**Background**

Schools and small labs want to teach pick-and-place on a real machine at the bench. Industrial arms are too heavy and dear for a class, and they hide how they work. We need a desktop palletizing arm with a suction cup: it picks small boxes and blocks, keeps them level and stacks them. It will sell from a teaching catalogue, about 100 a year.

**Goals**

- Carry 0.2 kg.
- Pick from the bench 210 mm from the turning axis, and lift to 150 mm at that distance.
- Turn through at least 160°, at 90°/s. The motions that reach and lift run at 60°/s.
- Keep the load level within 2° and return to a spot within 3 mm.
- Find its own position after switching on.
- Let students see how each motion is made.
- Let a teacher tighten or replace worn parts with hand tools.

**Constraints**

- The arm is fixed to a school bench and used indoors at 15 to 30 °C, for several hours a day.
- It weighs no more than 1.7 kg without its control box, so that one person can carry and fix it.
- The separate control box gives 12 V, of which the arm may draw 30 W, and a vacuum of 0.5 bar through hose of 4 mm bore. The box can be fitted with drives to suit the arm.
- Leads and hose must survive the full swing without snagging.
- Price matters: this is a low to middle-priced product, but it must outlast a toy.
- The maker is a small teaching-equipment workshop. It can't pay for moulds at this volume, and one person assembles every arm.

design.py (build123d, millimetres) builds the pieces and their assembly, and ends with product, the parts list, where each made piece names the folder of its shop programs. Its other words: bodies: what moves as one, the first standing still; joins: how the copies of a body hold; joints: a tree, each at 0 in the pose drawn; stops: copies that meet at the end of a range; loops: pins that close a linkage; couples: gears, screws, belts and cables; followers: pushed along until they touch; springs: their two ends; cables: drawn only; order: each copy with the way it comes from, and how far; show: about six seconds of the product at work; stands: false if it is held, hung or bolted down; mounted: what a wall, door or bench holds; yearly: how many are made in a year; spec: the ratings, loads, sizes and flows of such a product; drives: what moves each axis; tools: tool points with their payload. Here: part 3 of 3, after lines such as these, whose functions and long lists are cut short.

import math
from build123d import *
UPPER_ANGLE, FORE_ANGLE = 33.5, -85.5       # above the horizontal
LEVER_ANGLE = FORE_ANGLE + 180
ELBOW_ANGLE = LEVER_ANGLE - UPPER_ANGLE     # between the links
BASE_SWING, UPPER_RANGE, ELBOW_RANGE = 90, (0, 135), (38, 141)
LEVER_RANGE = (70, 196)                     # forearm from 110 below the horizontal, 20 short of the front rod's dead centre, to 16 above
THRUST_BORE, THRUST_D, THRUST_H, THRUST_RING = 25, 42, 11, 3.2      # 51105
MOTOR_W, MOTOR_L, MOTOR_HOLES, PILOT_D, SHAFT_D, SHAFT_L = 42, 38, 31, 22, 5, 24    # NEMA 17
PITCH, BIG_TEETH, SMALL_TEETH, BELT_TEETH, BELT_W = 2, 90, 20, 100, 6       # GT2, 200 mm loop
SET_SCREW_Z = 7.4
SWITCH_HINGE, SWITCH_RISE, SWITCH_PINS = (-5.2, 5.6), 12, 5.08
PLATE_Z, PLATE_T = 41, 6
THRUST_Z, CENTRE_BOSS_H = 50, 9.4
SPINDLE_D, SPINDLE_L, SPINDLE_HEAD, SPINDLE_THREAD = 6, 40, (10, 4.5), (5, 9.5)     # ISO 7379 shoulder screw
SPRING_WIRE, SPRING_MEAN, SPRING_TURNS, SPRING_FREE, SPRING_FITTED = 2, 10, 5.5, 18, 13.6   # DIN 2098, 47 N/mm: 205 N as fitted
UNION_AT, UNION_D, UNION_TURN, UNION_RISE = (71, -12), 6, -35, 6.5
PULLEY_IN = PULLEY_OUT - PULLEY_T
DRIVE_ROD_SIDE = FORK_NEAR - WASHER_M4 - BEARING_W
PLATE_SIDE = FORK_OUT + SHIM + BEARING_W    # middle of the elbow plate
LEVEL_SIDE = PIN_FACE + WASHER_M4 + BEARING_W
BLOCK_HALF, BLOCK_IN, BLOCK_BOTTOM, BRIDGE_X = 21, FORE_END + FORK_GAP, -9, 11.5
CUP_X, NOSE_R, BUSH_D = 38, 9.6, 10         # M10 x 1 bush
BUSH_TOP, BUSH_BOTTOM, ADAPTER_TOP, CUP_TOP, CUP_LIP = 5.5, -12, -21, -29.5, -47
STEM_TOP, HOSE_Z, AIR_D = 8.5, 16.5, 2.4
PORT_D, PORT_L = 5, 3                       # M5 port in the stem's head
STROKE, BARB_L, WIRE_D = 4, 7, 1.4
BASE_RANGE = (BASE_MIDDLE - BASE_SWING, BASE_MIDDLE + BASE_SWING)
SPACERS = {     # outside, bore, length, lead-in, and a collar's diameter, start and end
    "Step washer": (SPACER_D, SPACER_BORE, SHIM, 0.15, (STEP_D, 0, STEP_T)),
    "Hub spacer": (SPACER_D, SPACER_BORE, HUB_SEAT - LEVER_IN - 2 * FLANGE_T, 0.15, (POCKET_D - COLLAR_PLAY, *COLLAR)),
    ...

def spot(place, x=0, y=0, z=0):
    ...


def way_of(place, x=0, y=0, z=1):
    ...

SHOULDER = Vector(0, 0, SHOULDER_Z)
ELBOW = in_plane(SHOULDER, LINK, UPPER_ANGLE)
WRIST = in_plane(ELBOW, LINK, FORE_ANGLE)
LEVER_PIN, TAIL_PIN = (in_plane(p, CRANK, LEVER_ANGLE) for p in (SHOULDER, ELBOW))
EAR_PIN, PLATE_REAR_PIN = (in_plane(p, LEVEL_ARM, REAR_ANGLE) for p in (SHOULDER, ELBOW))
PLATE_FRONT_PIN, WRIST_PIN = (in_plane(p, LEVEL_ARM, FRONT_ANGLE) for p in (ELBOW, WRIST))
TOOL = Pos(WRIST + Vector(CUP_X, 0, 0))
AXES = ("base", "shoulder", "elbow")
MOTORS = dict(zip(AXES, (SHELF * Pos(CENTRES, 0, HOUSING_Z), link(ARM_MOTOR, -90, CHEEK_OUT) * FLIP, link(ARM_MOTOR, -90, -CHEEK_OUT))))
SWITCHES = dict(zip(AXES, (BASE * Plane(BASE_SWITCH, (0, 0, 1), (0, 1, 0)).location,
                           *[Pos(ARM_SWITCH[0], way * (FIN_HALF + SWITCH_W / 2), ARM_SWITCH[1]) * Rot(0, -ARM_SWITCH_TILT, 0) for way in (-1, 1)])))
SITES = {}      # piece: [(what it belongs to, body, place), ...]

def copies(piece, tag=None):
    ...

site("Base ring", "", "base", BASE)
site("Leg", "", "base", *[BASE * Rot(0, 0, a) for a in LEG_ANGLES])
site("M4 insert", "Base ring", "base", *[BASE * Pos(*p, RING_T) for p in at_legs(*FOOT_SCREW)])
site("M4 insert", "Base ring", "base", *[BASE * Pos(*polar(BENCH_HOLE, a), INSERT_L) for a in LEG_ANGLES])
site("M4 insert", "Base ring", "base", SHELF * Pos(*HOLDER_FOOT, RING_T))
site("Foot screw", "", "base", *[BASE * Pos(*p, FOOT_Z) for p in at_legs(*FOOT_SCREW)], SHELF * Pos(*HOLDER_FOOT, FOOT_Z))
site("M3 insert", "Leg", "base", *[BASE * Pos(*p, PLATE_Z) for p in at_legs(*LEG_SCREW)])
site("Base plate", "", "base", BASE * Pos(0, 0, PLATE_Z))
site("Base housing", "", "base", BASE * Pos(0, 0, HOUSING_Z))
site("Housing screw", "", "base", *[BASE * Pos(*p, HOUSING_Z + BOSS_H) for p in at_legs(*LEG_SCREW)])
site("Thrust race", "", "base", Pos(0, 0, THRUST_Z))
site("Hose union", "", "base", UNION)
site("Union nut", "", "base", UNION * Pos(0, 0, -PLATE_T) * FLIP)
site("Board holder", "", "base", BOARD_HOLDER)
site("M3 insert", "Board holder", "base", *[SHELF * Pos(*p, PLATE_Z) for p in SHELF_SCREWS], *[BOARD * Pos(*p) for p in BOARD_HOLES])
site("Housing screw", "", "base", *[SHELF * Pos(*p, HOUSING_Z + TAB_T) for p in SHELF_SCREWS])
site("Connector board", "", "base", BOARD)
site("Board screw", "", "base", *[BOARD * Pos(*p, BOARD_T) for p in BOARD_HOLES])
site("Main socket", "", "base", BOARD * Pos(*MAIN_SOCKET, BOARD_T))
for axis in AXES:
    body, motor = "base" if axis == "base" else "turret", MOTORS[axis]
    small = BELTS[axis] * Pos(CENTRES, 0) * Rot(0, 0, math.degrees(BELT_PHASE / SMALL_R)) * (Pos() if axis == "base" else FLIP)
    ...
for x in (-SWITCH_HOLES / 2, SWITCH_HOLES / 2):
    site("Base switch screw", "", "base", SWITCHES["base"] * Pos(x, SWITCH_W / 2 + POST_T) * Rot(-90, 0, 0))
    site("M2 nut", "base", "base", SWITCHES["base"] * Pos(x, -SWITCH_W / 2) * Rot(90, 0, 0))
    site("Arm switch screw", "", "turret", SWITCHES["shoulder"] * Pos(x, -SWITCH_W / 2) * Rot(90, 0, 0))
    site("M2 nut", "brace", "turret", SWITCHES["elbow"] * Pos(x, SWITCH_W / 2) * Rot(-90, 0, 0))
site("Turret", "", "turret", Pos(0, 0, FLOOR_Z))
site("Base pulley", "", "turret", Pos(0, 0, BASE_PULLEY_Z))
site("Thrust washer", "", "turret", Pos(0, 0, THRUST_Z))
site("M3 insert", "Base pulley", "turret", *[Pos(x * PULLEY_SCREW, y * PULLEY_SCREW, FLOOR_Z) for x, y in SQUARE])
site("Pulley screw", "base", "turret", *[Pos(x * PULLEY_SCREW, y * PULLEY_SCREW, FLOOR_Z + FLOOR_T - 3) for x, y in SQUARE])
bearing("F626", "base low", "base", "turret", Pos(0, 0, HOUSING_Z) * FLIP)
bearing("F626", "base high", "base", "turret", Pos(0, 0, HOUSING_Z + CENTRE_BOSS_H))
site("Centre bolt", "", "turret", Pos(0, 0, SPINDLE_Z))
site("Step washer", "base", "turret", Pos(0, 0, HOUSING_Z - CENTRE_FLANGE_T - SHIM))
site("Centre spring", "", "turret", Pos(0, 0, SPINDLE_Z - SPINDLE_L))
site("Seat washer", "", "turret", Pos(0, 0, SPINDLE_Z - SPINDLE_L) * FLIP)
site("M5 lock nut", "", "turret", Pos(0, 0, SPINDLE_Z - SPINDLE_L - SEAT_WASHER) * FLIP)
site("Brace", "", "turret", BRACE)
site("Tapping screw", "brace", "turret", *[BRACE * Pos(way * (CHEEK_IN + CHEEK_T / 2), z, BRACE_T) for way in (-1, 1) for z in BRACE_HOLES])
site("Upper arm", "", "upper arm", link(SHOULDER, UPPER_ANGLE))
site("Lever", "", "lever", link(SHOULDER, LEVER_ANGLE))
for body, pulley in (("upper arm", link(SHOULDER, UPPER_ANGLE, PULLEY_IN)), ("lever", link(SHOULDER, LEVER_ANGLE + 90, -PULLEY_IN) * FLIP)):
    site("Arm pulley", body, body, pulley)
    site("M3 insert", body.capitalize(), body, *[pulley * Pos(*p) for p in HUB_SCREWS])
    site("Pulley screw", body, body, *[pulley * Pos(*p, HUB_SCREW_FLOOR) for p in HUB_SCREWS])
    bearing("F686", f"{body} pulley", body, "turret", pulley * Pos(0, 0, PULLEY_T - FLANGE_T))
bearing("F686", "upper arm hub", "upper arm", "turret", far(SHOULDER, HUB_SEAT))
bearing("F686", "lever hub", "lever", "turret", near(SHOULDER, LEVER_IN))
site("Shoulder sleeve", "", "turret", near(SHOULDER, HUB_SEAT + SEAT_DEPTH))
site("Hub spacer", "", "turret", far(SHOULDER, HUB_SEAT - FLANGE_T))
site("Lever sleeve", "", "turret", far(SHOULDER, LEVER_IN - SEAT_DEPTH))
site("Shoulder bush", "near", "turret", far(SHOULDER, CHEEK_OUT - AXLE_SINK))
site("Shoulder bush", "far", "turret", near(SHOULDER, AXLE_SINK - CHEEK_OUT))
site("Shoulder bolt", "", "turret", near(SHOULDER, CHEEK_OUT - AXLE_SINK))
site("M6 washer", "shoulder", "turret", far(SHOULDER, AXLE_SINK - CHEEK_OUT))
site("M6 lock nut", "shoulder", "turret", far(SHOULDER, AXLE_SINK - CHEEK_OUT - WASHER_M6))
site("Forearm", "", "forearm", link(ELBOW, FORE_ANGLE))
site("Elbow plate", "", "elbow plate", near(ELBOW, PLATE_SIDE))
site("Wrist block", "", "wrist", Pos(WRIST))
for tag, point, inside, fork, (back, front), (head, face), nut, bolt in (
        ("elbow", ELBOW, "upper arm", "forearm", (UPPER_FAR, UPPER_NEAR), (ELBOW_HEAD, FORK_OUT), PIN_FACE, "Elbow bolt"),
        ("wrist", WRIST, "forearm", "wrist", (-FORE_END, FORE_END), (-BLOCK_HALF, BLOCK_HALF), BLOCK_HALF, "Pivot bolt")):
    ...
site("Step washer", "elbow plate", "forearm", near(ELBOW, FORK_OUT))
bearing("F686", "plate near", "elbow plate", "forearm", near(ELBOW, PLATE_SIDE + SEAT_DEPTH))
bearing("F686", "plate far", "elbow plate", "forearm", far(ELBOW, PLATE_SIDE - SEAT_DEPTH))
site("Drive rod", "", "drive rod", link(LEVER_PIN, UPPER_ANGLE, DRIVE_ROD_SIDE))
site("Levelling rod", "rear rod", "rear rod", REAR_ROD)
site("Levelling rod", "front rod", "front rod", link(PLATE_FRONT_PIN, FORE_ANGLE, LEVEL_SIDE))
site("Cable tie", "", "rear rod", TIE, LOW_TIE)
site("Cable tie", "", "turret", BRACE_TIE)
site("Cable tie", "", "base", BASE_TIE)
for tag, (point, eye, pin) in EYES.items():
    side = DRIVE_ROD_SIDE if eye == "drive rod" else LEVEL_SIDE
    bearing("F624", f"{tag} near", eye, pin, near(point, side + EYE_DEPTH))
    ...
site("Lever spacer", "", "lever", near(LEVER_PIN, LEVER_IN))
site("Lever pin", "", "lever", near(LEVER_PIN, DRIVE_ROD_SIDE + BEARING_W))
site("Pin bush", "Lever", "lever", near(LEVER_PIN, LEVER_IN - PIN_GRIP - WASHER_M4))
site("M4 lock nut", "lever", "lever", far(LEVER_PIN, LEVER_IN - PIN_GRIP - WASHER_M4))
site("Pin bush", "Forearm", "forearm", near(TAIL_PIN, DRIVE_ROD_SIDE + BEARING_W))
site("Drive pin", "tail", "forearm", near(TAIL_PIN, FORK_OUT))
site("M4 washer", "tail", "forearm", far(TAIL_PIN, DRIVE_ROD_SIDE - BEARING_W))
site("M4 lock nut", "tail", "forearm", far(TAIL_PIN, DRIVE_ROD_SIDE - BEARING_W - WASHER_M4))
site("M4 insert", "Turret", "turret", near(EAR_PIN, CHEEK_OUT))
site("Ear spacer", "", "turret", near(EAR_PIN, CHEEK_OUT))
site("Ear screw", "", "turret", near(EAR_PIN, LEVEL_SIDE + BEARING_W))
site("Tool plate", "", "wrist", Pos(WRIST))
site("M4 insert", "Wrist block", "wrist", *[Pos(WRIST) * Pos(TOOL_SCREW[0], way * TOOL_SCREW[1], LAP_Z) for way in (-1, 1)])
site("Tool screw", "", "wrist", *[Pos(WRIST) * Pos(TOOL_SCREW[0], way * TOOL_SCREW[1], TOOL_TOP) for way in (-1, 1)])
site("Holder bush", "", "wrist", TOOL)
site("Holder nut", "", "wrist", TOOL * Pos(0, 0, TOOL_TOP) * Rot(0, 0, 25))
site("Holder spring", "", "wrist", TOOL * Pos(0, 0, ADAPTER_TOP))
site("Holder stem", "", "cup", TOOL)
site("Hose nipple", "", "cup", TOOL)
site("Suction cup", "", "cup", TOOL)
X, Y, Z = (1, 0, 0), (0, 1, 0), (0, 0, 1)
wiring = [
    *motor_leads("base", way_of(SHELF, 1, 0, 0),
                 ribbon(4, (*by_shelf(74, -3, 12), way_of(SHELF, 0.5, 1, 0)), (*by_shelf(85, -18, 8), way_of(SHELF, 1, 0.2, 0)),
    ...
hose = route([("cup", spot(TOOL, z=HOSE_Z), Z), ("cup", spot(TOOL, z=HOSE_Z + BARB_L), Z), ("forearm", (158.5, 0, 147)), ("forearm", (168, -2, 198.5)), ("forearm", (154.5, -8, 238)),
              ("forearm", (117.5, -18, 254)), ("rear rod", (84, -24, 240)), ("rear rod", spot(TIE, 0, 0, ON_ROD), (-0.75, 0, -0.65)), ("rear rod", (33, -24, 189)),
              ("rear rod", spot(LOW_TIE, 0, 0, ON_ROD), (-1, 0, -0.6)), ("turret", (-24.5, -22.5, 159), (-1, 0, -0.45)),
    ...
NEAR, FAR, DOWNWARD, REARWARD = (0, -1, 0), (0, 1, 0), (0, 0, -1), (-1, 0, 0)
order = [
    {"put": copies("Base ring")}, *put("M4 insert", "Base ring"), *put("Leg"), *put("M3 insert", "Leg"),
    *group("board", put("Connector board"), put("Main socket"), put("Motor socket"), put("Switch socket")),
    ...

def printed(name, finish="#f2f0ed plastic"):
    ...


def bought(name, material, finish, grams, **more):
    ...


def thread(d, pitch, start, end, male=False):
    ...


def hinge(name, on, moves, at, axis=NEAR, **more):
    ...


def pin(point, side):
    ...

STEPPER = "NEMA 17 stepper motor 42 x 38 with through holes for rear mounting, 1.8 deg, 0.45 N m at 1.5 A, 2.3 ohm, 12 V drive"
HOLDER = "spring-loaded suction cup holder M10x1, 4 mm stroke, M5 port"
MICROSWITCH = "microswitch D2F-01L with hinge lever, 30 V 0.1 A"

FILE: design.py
# Screws without a lock nut are bought with a nylon locking patch; the thread-forming ones lock themselves
STANDARD = {"Shoulder bolt": "ISO7045 M6x60", "Elbow bolt": "ISO7380 M6x50", "Pivot bolt": "ISO7380 M6x55", "Ear screw": "ISO7045 M4x16", "Drive pin": "ISO7045 M4x25",
            "Lever pin": "ISO7045 M4x30", "Rod pin": "ISO7380 M4x25", "Foot screw": "ISO7045 M4x10", "Housing screw": "ISO4762 M3x16", "Pulley screw": "ISO4762 M3x8",
            "Board screw": "ISO7045 M3x6", "Set screw": "ISO4026 M3x5", "Base switch screw": "ISO7045 M2x14", "Tapping screw": "TAPPING 2.2x9.5",
            "M6 lock nut": "ISO7040 M6", "M5 lock nut": "ISO7040 M5", "M4 lock nut": "ISO10511 M4", "Union nut": "ISO4035 M6", "M2 nut": "ISO4032 M2",
            "M6 washer": "ISO7089 M6", "M4 washer": "ISO7089 M4", "M4 insert": "INSERT M4x4", "M3 insert": "INSERT M3x4"}
PRINTED = ("Base ring", "Leg", "Base plate", "Board holder", "Base housing", "Base pulley", "Turret", "Brace", "Arm pulley", "Upper arm", "Lever", "Forearm",
           "Drive rod", "Levelling rod", "Elbow plate", "Wrist block")
SEATS = {"F626": {"base": "Base housing-1"},
         "F686": {"upper arm pulley": "Arm pulley-1", "lever pulley": "Arm pulley-2", "upper arm hub": "Upper arm-1", "lever hub": "Lever-1",
                  "elbow": "Upper arm-1", "wrist": "Forearm-1", "plate": "Elbow plate-1"},
         "F624": {"lever": "Drive rod-1", "tail": "Drive rod-1", "ear": "Levelling rod-1", "plate rear": "Levelling rod-1", "plate front": "Levelling rod-2", "wrist": "Levelling rod-2"}}
BODIES = list(dict.fromkeys(body for rows in SITES.values() for _, body, _ in rows))
RATIO = BIG_TEETH / SMALL_TEETH

# A motor runs and rests at 0.85 A: 3.7 W when warm, 35 K over the room, so the PETG stays near 60 C. It gets 1.2 A only on ramps, a tenth of the time at most.
# The belt passes 95%, and 80% of that is left at full speed. Holding is 1.09 N m; payload and links ask 0.5 of the shoulder and 0.35 of the elbow
RUN_AMPS, RAMP_AMPS = 0.85, 1.2
TORQUE_PER_AMP = 0.45 / 1.5 * RATIO * 0.95
WHEELS = dict(zip(AXES, (("base", "Base pulley-1"), ("shoulder", "Arm pulley-1"), ("lever", "Arm pulley-2"))))

product = {
    "name": "Desktop palletizing arm with suction cup",
    "yearly": 100,
    "pieces": {
        **{name: printed(name) for name in PRINTED},
        "Tool plate": printed("Tool plate", "#cf1a1c plastic"),
        **{name: {"folder": name.lower().replace(" ", "_"), "material": "brass C360", "finish": "brass"} for name in SPACERS},
        "Nut strip": {"folder": "nut_strip", "material": "stainless steel 304", "finish": "stainless steel"},
        "Connector board": {"folder": "connector_board", "material": "FR4", "finish": "green plastic"},
        "Motor front cap": bought(STEPPER, "aluminium", "aluminium", 32),
        "Motor stator": bought(STEPPER, "steel", "black paint", 140),
        "Motor rear cap": bought(STEPPER, "aluminium", "steel", 36),
        "Motor boot": bought(STEPPER, "PVC", "black rubber", 0.3),
        "Motor rotor": bought(STEPPER, "steel", "steel", 72),
        "Motor pulley": bought("GT2 pulley, 20 teeth, 5 mm bore, for 6 mm belt", "aluminium", "aluminium", 5.5,
                               threads=[thread(3, 0.5, (8, 0, SET_SCREW_Z), (SHAFT_D / 2, 0, SET_SCREW_Z)), thread(3, 0.5, (0, 8, SET_SCREW_Z), (0, SHAFT_D / 2, SET_SCREW_Z))]),
        "Belt": bought("GT2 toothed belt, closed, 200 x 6 mm", "rubber", "black rubber", 1.6),
        "Thrust race": bought("thrust ball bearing 51105, 25 x 42 x 11", "steel", "steel", 34),
        "Thrust washer": bought("thrust ball bearing 51105, 25 x 42 x 11", "steel", "steel", 22),
        "F686 outer ring": bought("flanged ball bearing F686ZZ, 6 x 13 x 5", "steel", "steel", 2.1),
        "F686 inner ring": bought("flanged ball bearing F686ZZ, 6 x 13 x 5", "steel", "steel", 0.9),
        "F624 outer ring": bought("flanged ball bearing F624ZZ, 4 x 13 x 5", "steel", "steel", 2.5),
        "F624 inner ring": bought("flanged ball bearing F624ZZ, 4 x 13 x 5", "steel", "steel", 0.9),
        "F626 outer ring": bought("flanged ball bearing F626ZZ, 6 x 19 x 6", "steel", "steel", 7),
        "F626 inner ring": bought("flanged ball bearing F626ZZ, 6 x 19 x 6", "steel", "steel", 2.2),
        "Centre bolt": bought("shoulder screw ISO 7379, 6 x 40, M5", "steel", "blackened steel", 12.5,
                              threads=[thread(SPINDLE_THREAD[0], 0.8, (0, 0, -SPINDLE_L), (0, 0, -SPINDLE_L - SPINDLE_THREAD[1]), True)]),
        "Centre spring": bought(f"compression spring DIN 2098, wire {SPRING_WIRE}, mean diameter {SPRING_MEAN}, free length {SPRING_FREE}, 47 N/mm", "spring steel", "steel", 4),
        "Seat washer": bought("large washer ISO 7093 M5, 5.3 x 15 x 1.2", "stainless steel", "stainless steel", 1.4),
        "Switch": bought(MICROSWITCH, "PBT", "black plastic", 0.5),
        "Switch lever": bought(MICROSWITCH, "stainless steel", "stainless steel", 0.1),
        **{f"{kind} {part}": bought(f"JST PH {name}, {ways} ways, 2 A", "PA6", "white plastic", 0.1 * ways)
           for kind, ways in (("Motor", 4), ("Switch", 2)) for part, name in (("socket", "header"), ("plug", "crimp housing"))},
        "Main socket": bought("Molex Micro-Fit 3.0 header 43045-1812, 18 ways, 5 A", "PA6", "black plastic", 3),
        "Hose union": bought("barbed bulkhead elbow M6 for 4 mm hose", "acetal", "white plastic", 1.3, threads=[thread(UNION_D, 1, (0, 0, 0), (0, 0, -PLATE_T - 4), True)]),
        "Cable tie": bought("cable tie 2.5 x 100", "PA6", "#f2f0ed plastic", 0.2, flexible=True),
        "Holder bush": bought(HOLDER, "brass", "nickel", 9, threads=[thread(BUSH_D, 1, (0, 0, BLOCK_BOTTOM), (0, 0, BUSH_TOP), True)]),
        "Holder stem": bought(HOLDER, "brass", "nickel", 16, threads=[thread(PORT_D, 0.8, (0, 0, STEM_TOP), (0, 0, STEM_TOP - PORT_L - 1))]),
        "Hose nipple": bought("barbed nipple M5 with sealing face, for 4 mm hose", "PA6", "white plastic", 0.4, threads=[thread(PORT_D, 0.8, (0, 0, STEM_TOP), (0, 0, STEM_TOP - PORT_L), True)]),
        "Holder spring": bought(HOLDER, "stainless steel", "stainless steel", 0.4),
        "Holder nut": bought("bulkhead nut M10x1, 16 across flats, 3.5 high", "brass", "nickel", 4, threads=[thread(BUSH_D, 1, (0, 0, 0), (0, 0, 3.5))]),
        "Suction cup": bought("bellows suction cup 16 mm", "silicone", "#dcdce4 rubber", 1.8),
        "Tool screw": bought("low-head cross screw M4x10", "stainless steel", "stainless steel", 1.5, threads=[thread(4, 0.7, (0, 0, 0), (0, 0, -10), True)]),
        "Motor screw": bought("pan-head cross screw DIN 7985 M3x40", "stainless steel", "stainless steel", 2.1, threads=[thread(3, 0.5, (0, 0, 0), (0, 0, -40), True)]),
        "Arm switch screw": bought("pan-head cross screw DIN 7985 M2x30", "stainless steel", "stainless steel", 0.8, threads=[thread(2, 0.4, (0, 0, 0), (0, 0, -30), True)]),
        **{name: {"bought": size, "finish": "brass" if "insert" in name else "stainless steel"} for name, size in STANDARD.items()},
    },
    "bodies": {body: [f"{piece}-{k}" for piece, rows in SITES.items() for k, (_, on, _) in enumerate(rows, 1) if on == body] for body in BODIES},
    "joins": [
        *[[ring, next(seat for start, seat in SEATS[size].items() if tag.startswith(start)), "press"]
          for size in SEATS for ring, (tag, _, _) in zip(copies(f"{size} outer ring"), SITES[f"{size} outer ring"])],
        *[[bush, host, "press"] for piece, host in (("Shoulder bush", "Turret-1"), ("Elbow bush", "Forearm-1"), ("Wrist bush", "Wrist block-1")) for bush in copies(piece)],
        *[[bush, f"{host}-1", "press"] for bush, (host, _, _) in zip(copies("Pin bush"), SITES["Pin bush"])],
        ["Centre bolt-1", "Base pulley-1", "press"],
        # The inserts are knurled and melted in
        *[[insert, f"{host}-{k // 2 + 1 if host == 'Leg' else 1}", "press"]
          for piece in ("M3 insert", "M4 insert") for host in dict.fromkeys(tag for tag, _, _ in SITES[piece]) for k, insert in enumerate(copies(piece, host))],
        *[[socket, "Connector board-1", "solder"] for piece in ("Motor socket", "Switch socket", "Main socket") for socket in copies(piece)],
        # The plugs hold by their friction lock
        *[[plug, socket, "press"] for kind in ("Motor", "Switch") for plug, socket in zip(copies(f"{kind} plug"), copies(f"{kind} socket"))],
        ["Thrust race-1", "Base housing-1", "rests"],       # and is held down through its balls by the centre spring
        ["Suction cup-1", "Holder stem-1", "snap"],         # stretched over the barb
        *[[tie, host, "tie"] for tie, host in zip(copies("Cable tie"), ("Levelling rod-1", "Levelling rod-1", "Brace-1", "Board holder-1"))],
    ],
    "joints": [
        hinge("base", "base", "turret", (0, 0, THRUST_Z + THRUST_H / 2), Z, range=list(BASE_RANGE)),
        # Lever = shoulder + elbow. The controller keeps all three in their ranges at once, and the tool off the bench and the base
        hinge("shoulder", "turret", "upper arm", SHOULDER, range=[a - UPPER_ANGLE for a in UPPER_RANGE]),
        hinge("elbow", "upper arm", "forearm", ELBOW, range=[a - ELBOW_ANGLE for a in ELBOW_RANGE],
              after={"shoulder": LEVER_RANGE[1] - ELBOW_RANGE[1] - UPPER_ANGLE}),       # the shoulder rises first, or the lever doesn't reach its switch
        hinge("lever", "turret", "lever", pin(SHOULDER, -PULLEY_IN), range=[a - LEVER_ANGLE for a in LEVER_RANGE]),
        hinge("drive rod", "lever", "drive rod", pin(LEVER_PIN, DRIVE_ROD_SIDE)),
        hinge("elbow plate", "forearm", "elbow plate", pin(ELBOW, PLATE_SIDE)),
        hinge("rear rod", "turret", "rear rod", pin(EAR_PIN, LEVEL_SIDE)),
        hinge("wrist", "forearm", "wrist", WRIST),
        hinge("front rod", "elbow plate", "front rod", pin(PLATE_FRONT_PIN, LEVEL_SIDE)),
        {"name": "cup", "type": "slide", "on": "wrist", "moves": "cup", "at": list(spot(TOOL)), "axis": list(Z), "range": [0, STROKE]},
        *[hinge(f"{axis} rotor", "base" if axis == "base" else "turret", f"{axis} rotor", spot(MOTORS[axis]), Z if axis == "base" else NEAR) for axis in AXES],
        *[hinge(f"{axis} switch", "base" if axis == "base" else "turret", f"{axis} switch lever", spot(SWITCHES[axis], SWITCH_HINGE[0], 0, SWITCH_HINGE[1]),
                way_of(SWITCHES[axis], 0, 1, 0), range=[0, SWITCH_RISE]) for axis in AXES],
    ],
    "loops": [
        {"between": ["drive rod", "forearm"], "at": list(pin(TAIL_PIN, DRIVE_ROD_SIDE)), "axis": list(NEAR)},
        {"between": ["rear rod", "elbow plate"], "at": list(pin(PLATE_REAR_PIN, LEVEL_SIDE)), "axis": list(NEAR)},
        {"between": ["front rod", "wrist"], "at": list(pin(WRIST_PIN, LEVEL_SIDE)), "axis": list(NEAR)},
    ],
    "couples": [{"follows": f"{axis} rotor", "drive": joint, "ratio": RATIO, "between": [*copies("Motor pulley", axis), wheel], "belt": copies("Belt", axis)[0]}
                for axis, (joint, wheel) in WHEELS.items()],
    "followers": [{"joint": f"{axis} switch", "between": [*copies("Switch lever", axis), flag], "toward": -1}
                  for axis, flag in zip(AXES, ("Base pulley-1", "Upper arm-1", "Lever-1"))],
    "stops": [
        {"joint": "base", "at": BASE_RANGE[0], "between": ["Base pulley-1", "Base plate-1"]},
        {"joint": "base", "at": BASE_RANGE[1], "between": ["Base pulley-1", "Base housing-1"]},
        {"joint": "shoulder", "at": UPPER_RANGE[1] - UPPER_ANGLE, "between": ["Upper arm-1", "Brace-1"]},
        {"joint": "lever", "at": LEVER_RANGE[1] - LEVER_ANGLE, "between": ["Lever spacer-1", "Brace-1"]},
        {"joint": "cup", "at": 0, "between": ["Holder stem-1", "Holder bush-1"]},
    ],
    "springs": [{"copy": "Holder spring-1", "from": ["wrist", list(spot(TOOL, z=BUSH_BOTTOM))], "to": ["cup", list(spot(TOOL, z=ADAPTER_TOP))]}],
    # The elbow's motor turns the lever, and reaches the elbow through the drive rod
    "drives": [{"joint": axis, "by": [*copies("Motor stator", axis), *copies("Motor rotor", axis)],
                "rated": round(0.8 * RUN_AMPS * TORQUE_PER_AMP, 2), "peak": round(RAMP_AMPS * TORQUE_PER_AMP, 2),
                "speed": 90 if axis == "base" else 60, "brake": False, **({"with": "shoulder"} if axis == "elbow" else {})} for axis in AXES],
    "tools": [{"on": "Suction cup-1", "at": list(spot(TOOL, z=CUP_LIP)), "payload_kg": 0.2}],
    # Rails, all from the controller's box through the 18-way socket J7 on the connector board:
    #   12 V, 5 A adapter -> 5 A fuse -> latching stop button -> three TMC2209 drivers, set over UART to 0.85 A rms a phase, 1.2 A (1.7 A peak) on ramps;
    #   the same rail feeds the pump and the vent valve in that box
    #   5 V, 10 mA from the controller's regulator -> J7.12, return J7.15 and J7.18: pull-ups for the three switches
    # Elbow, shoulder and base motor: drivers X, Y, Z -> J7 -> J1, J2, J3 -> four AWG 24 leads each (red, blue: phase A; green, black: phase B)
    # Elbow, shoulder and base switch: inputs X, Y, Z min <- J7 <- J4, J5, J6 <- two AWG 24 leads each (yellow: normally closed contact, black: common);
    #   an input that is high before homing and stays so on backing off stops the drives
    # Vacuum: pump and valve -> union on the base plate -> hose -> hollow stem -> cup. There are no brakes, encoders or fans.
    "cables": [*wiring, hose],
    "order": order,
    "show": [
        {"move": {"base": BASE_RANGE[0], "shoulder": UPPER_RANGE[1] - UPPER_ANGLE, "elbow": 0}, "seconds": 2.8},
        {"move": {"base": 0, "shoulder": 20, "elbow": 20}, "seconds": 2.4},
        {"move": {"shoulder": -14, "elbow": 22}, "seconds": 0.8},
        {"move": {"shoulder": 25, "elbow": 20}, "seconds": 1.0},
        {"move": {"base": -95, "shoulder": 35, "elbow": 30}, "seconds": 1.6},
        {"move": {"shoulder": -4, "elbow": 45}, "seconds": 1.0},
        {"move": {"shoulder": 20, "elbow": 22}, "seconds": 0.7},
        {"move": {"base": 0, "shoulder": 0, "elbow": 0}, "seconds": 1.6},
    ],
    "stands": False, "mounted": ["Base ring-1"],
    "spec": {"grams": 1580, "volts": 12, "watts": 30,
             "flows": [{"of": "air", "bar": -0.5, "in": list(spot(TOOL, z=CUP_LIP + 0.2)), "out": list(spot(TOOL, z=HOSE_Z + BARB_L - 2)), "bore": 2}]},
}
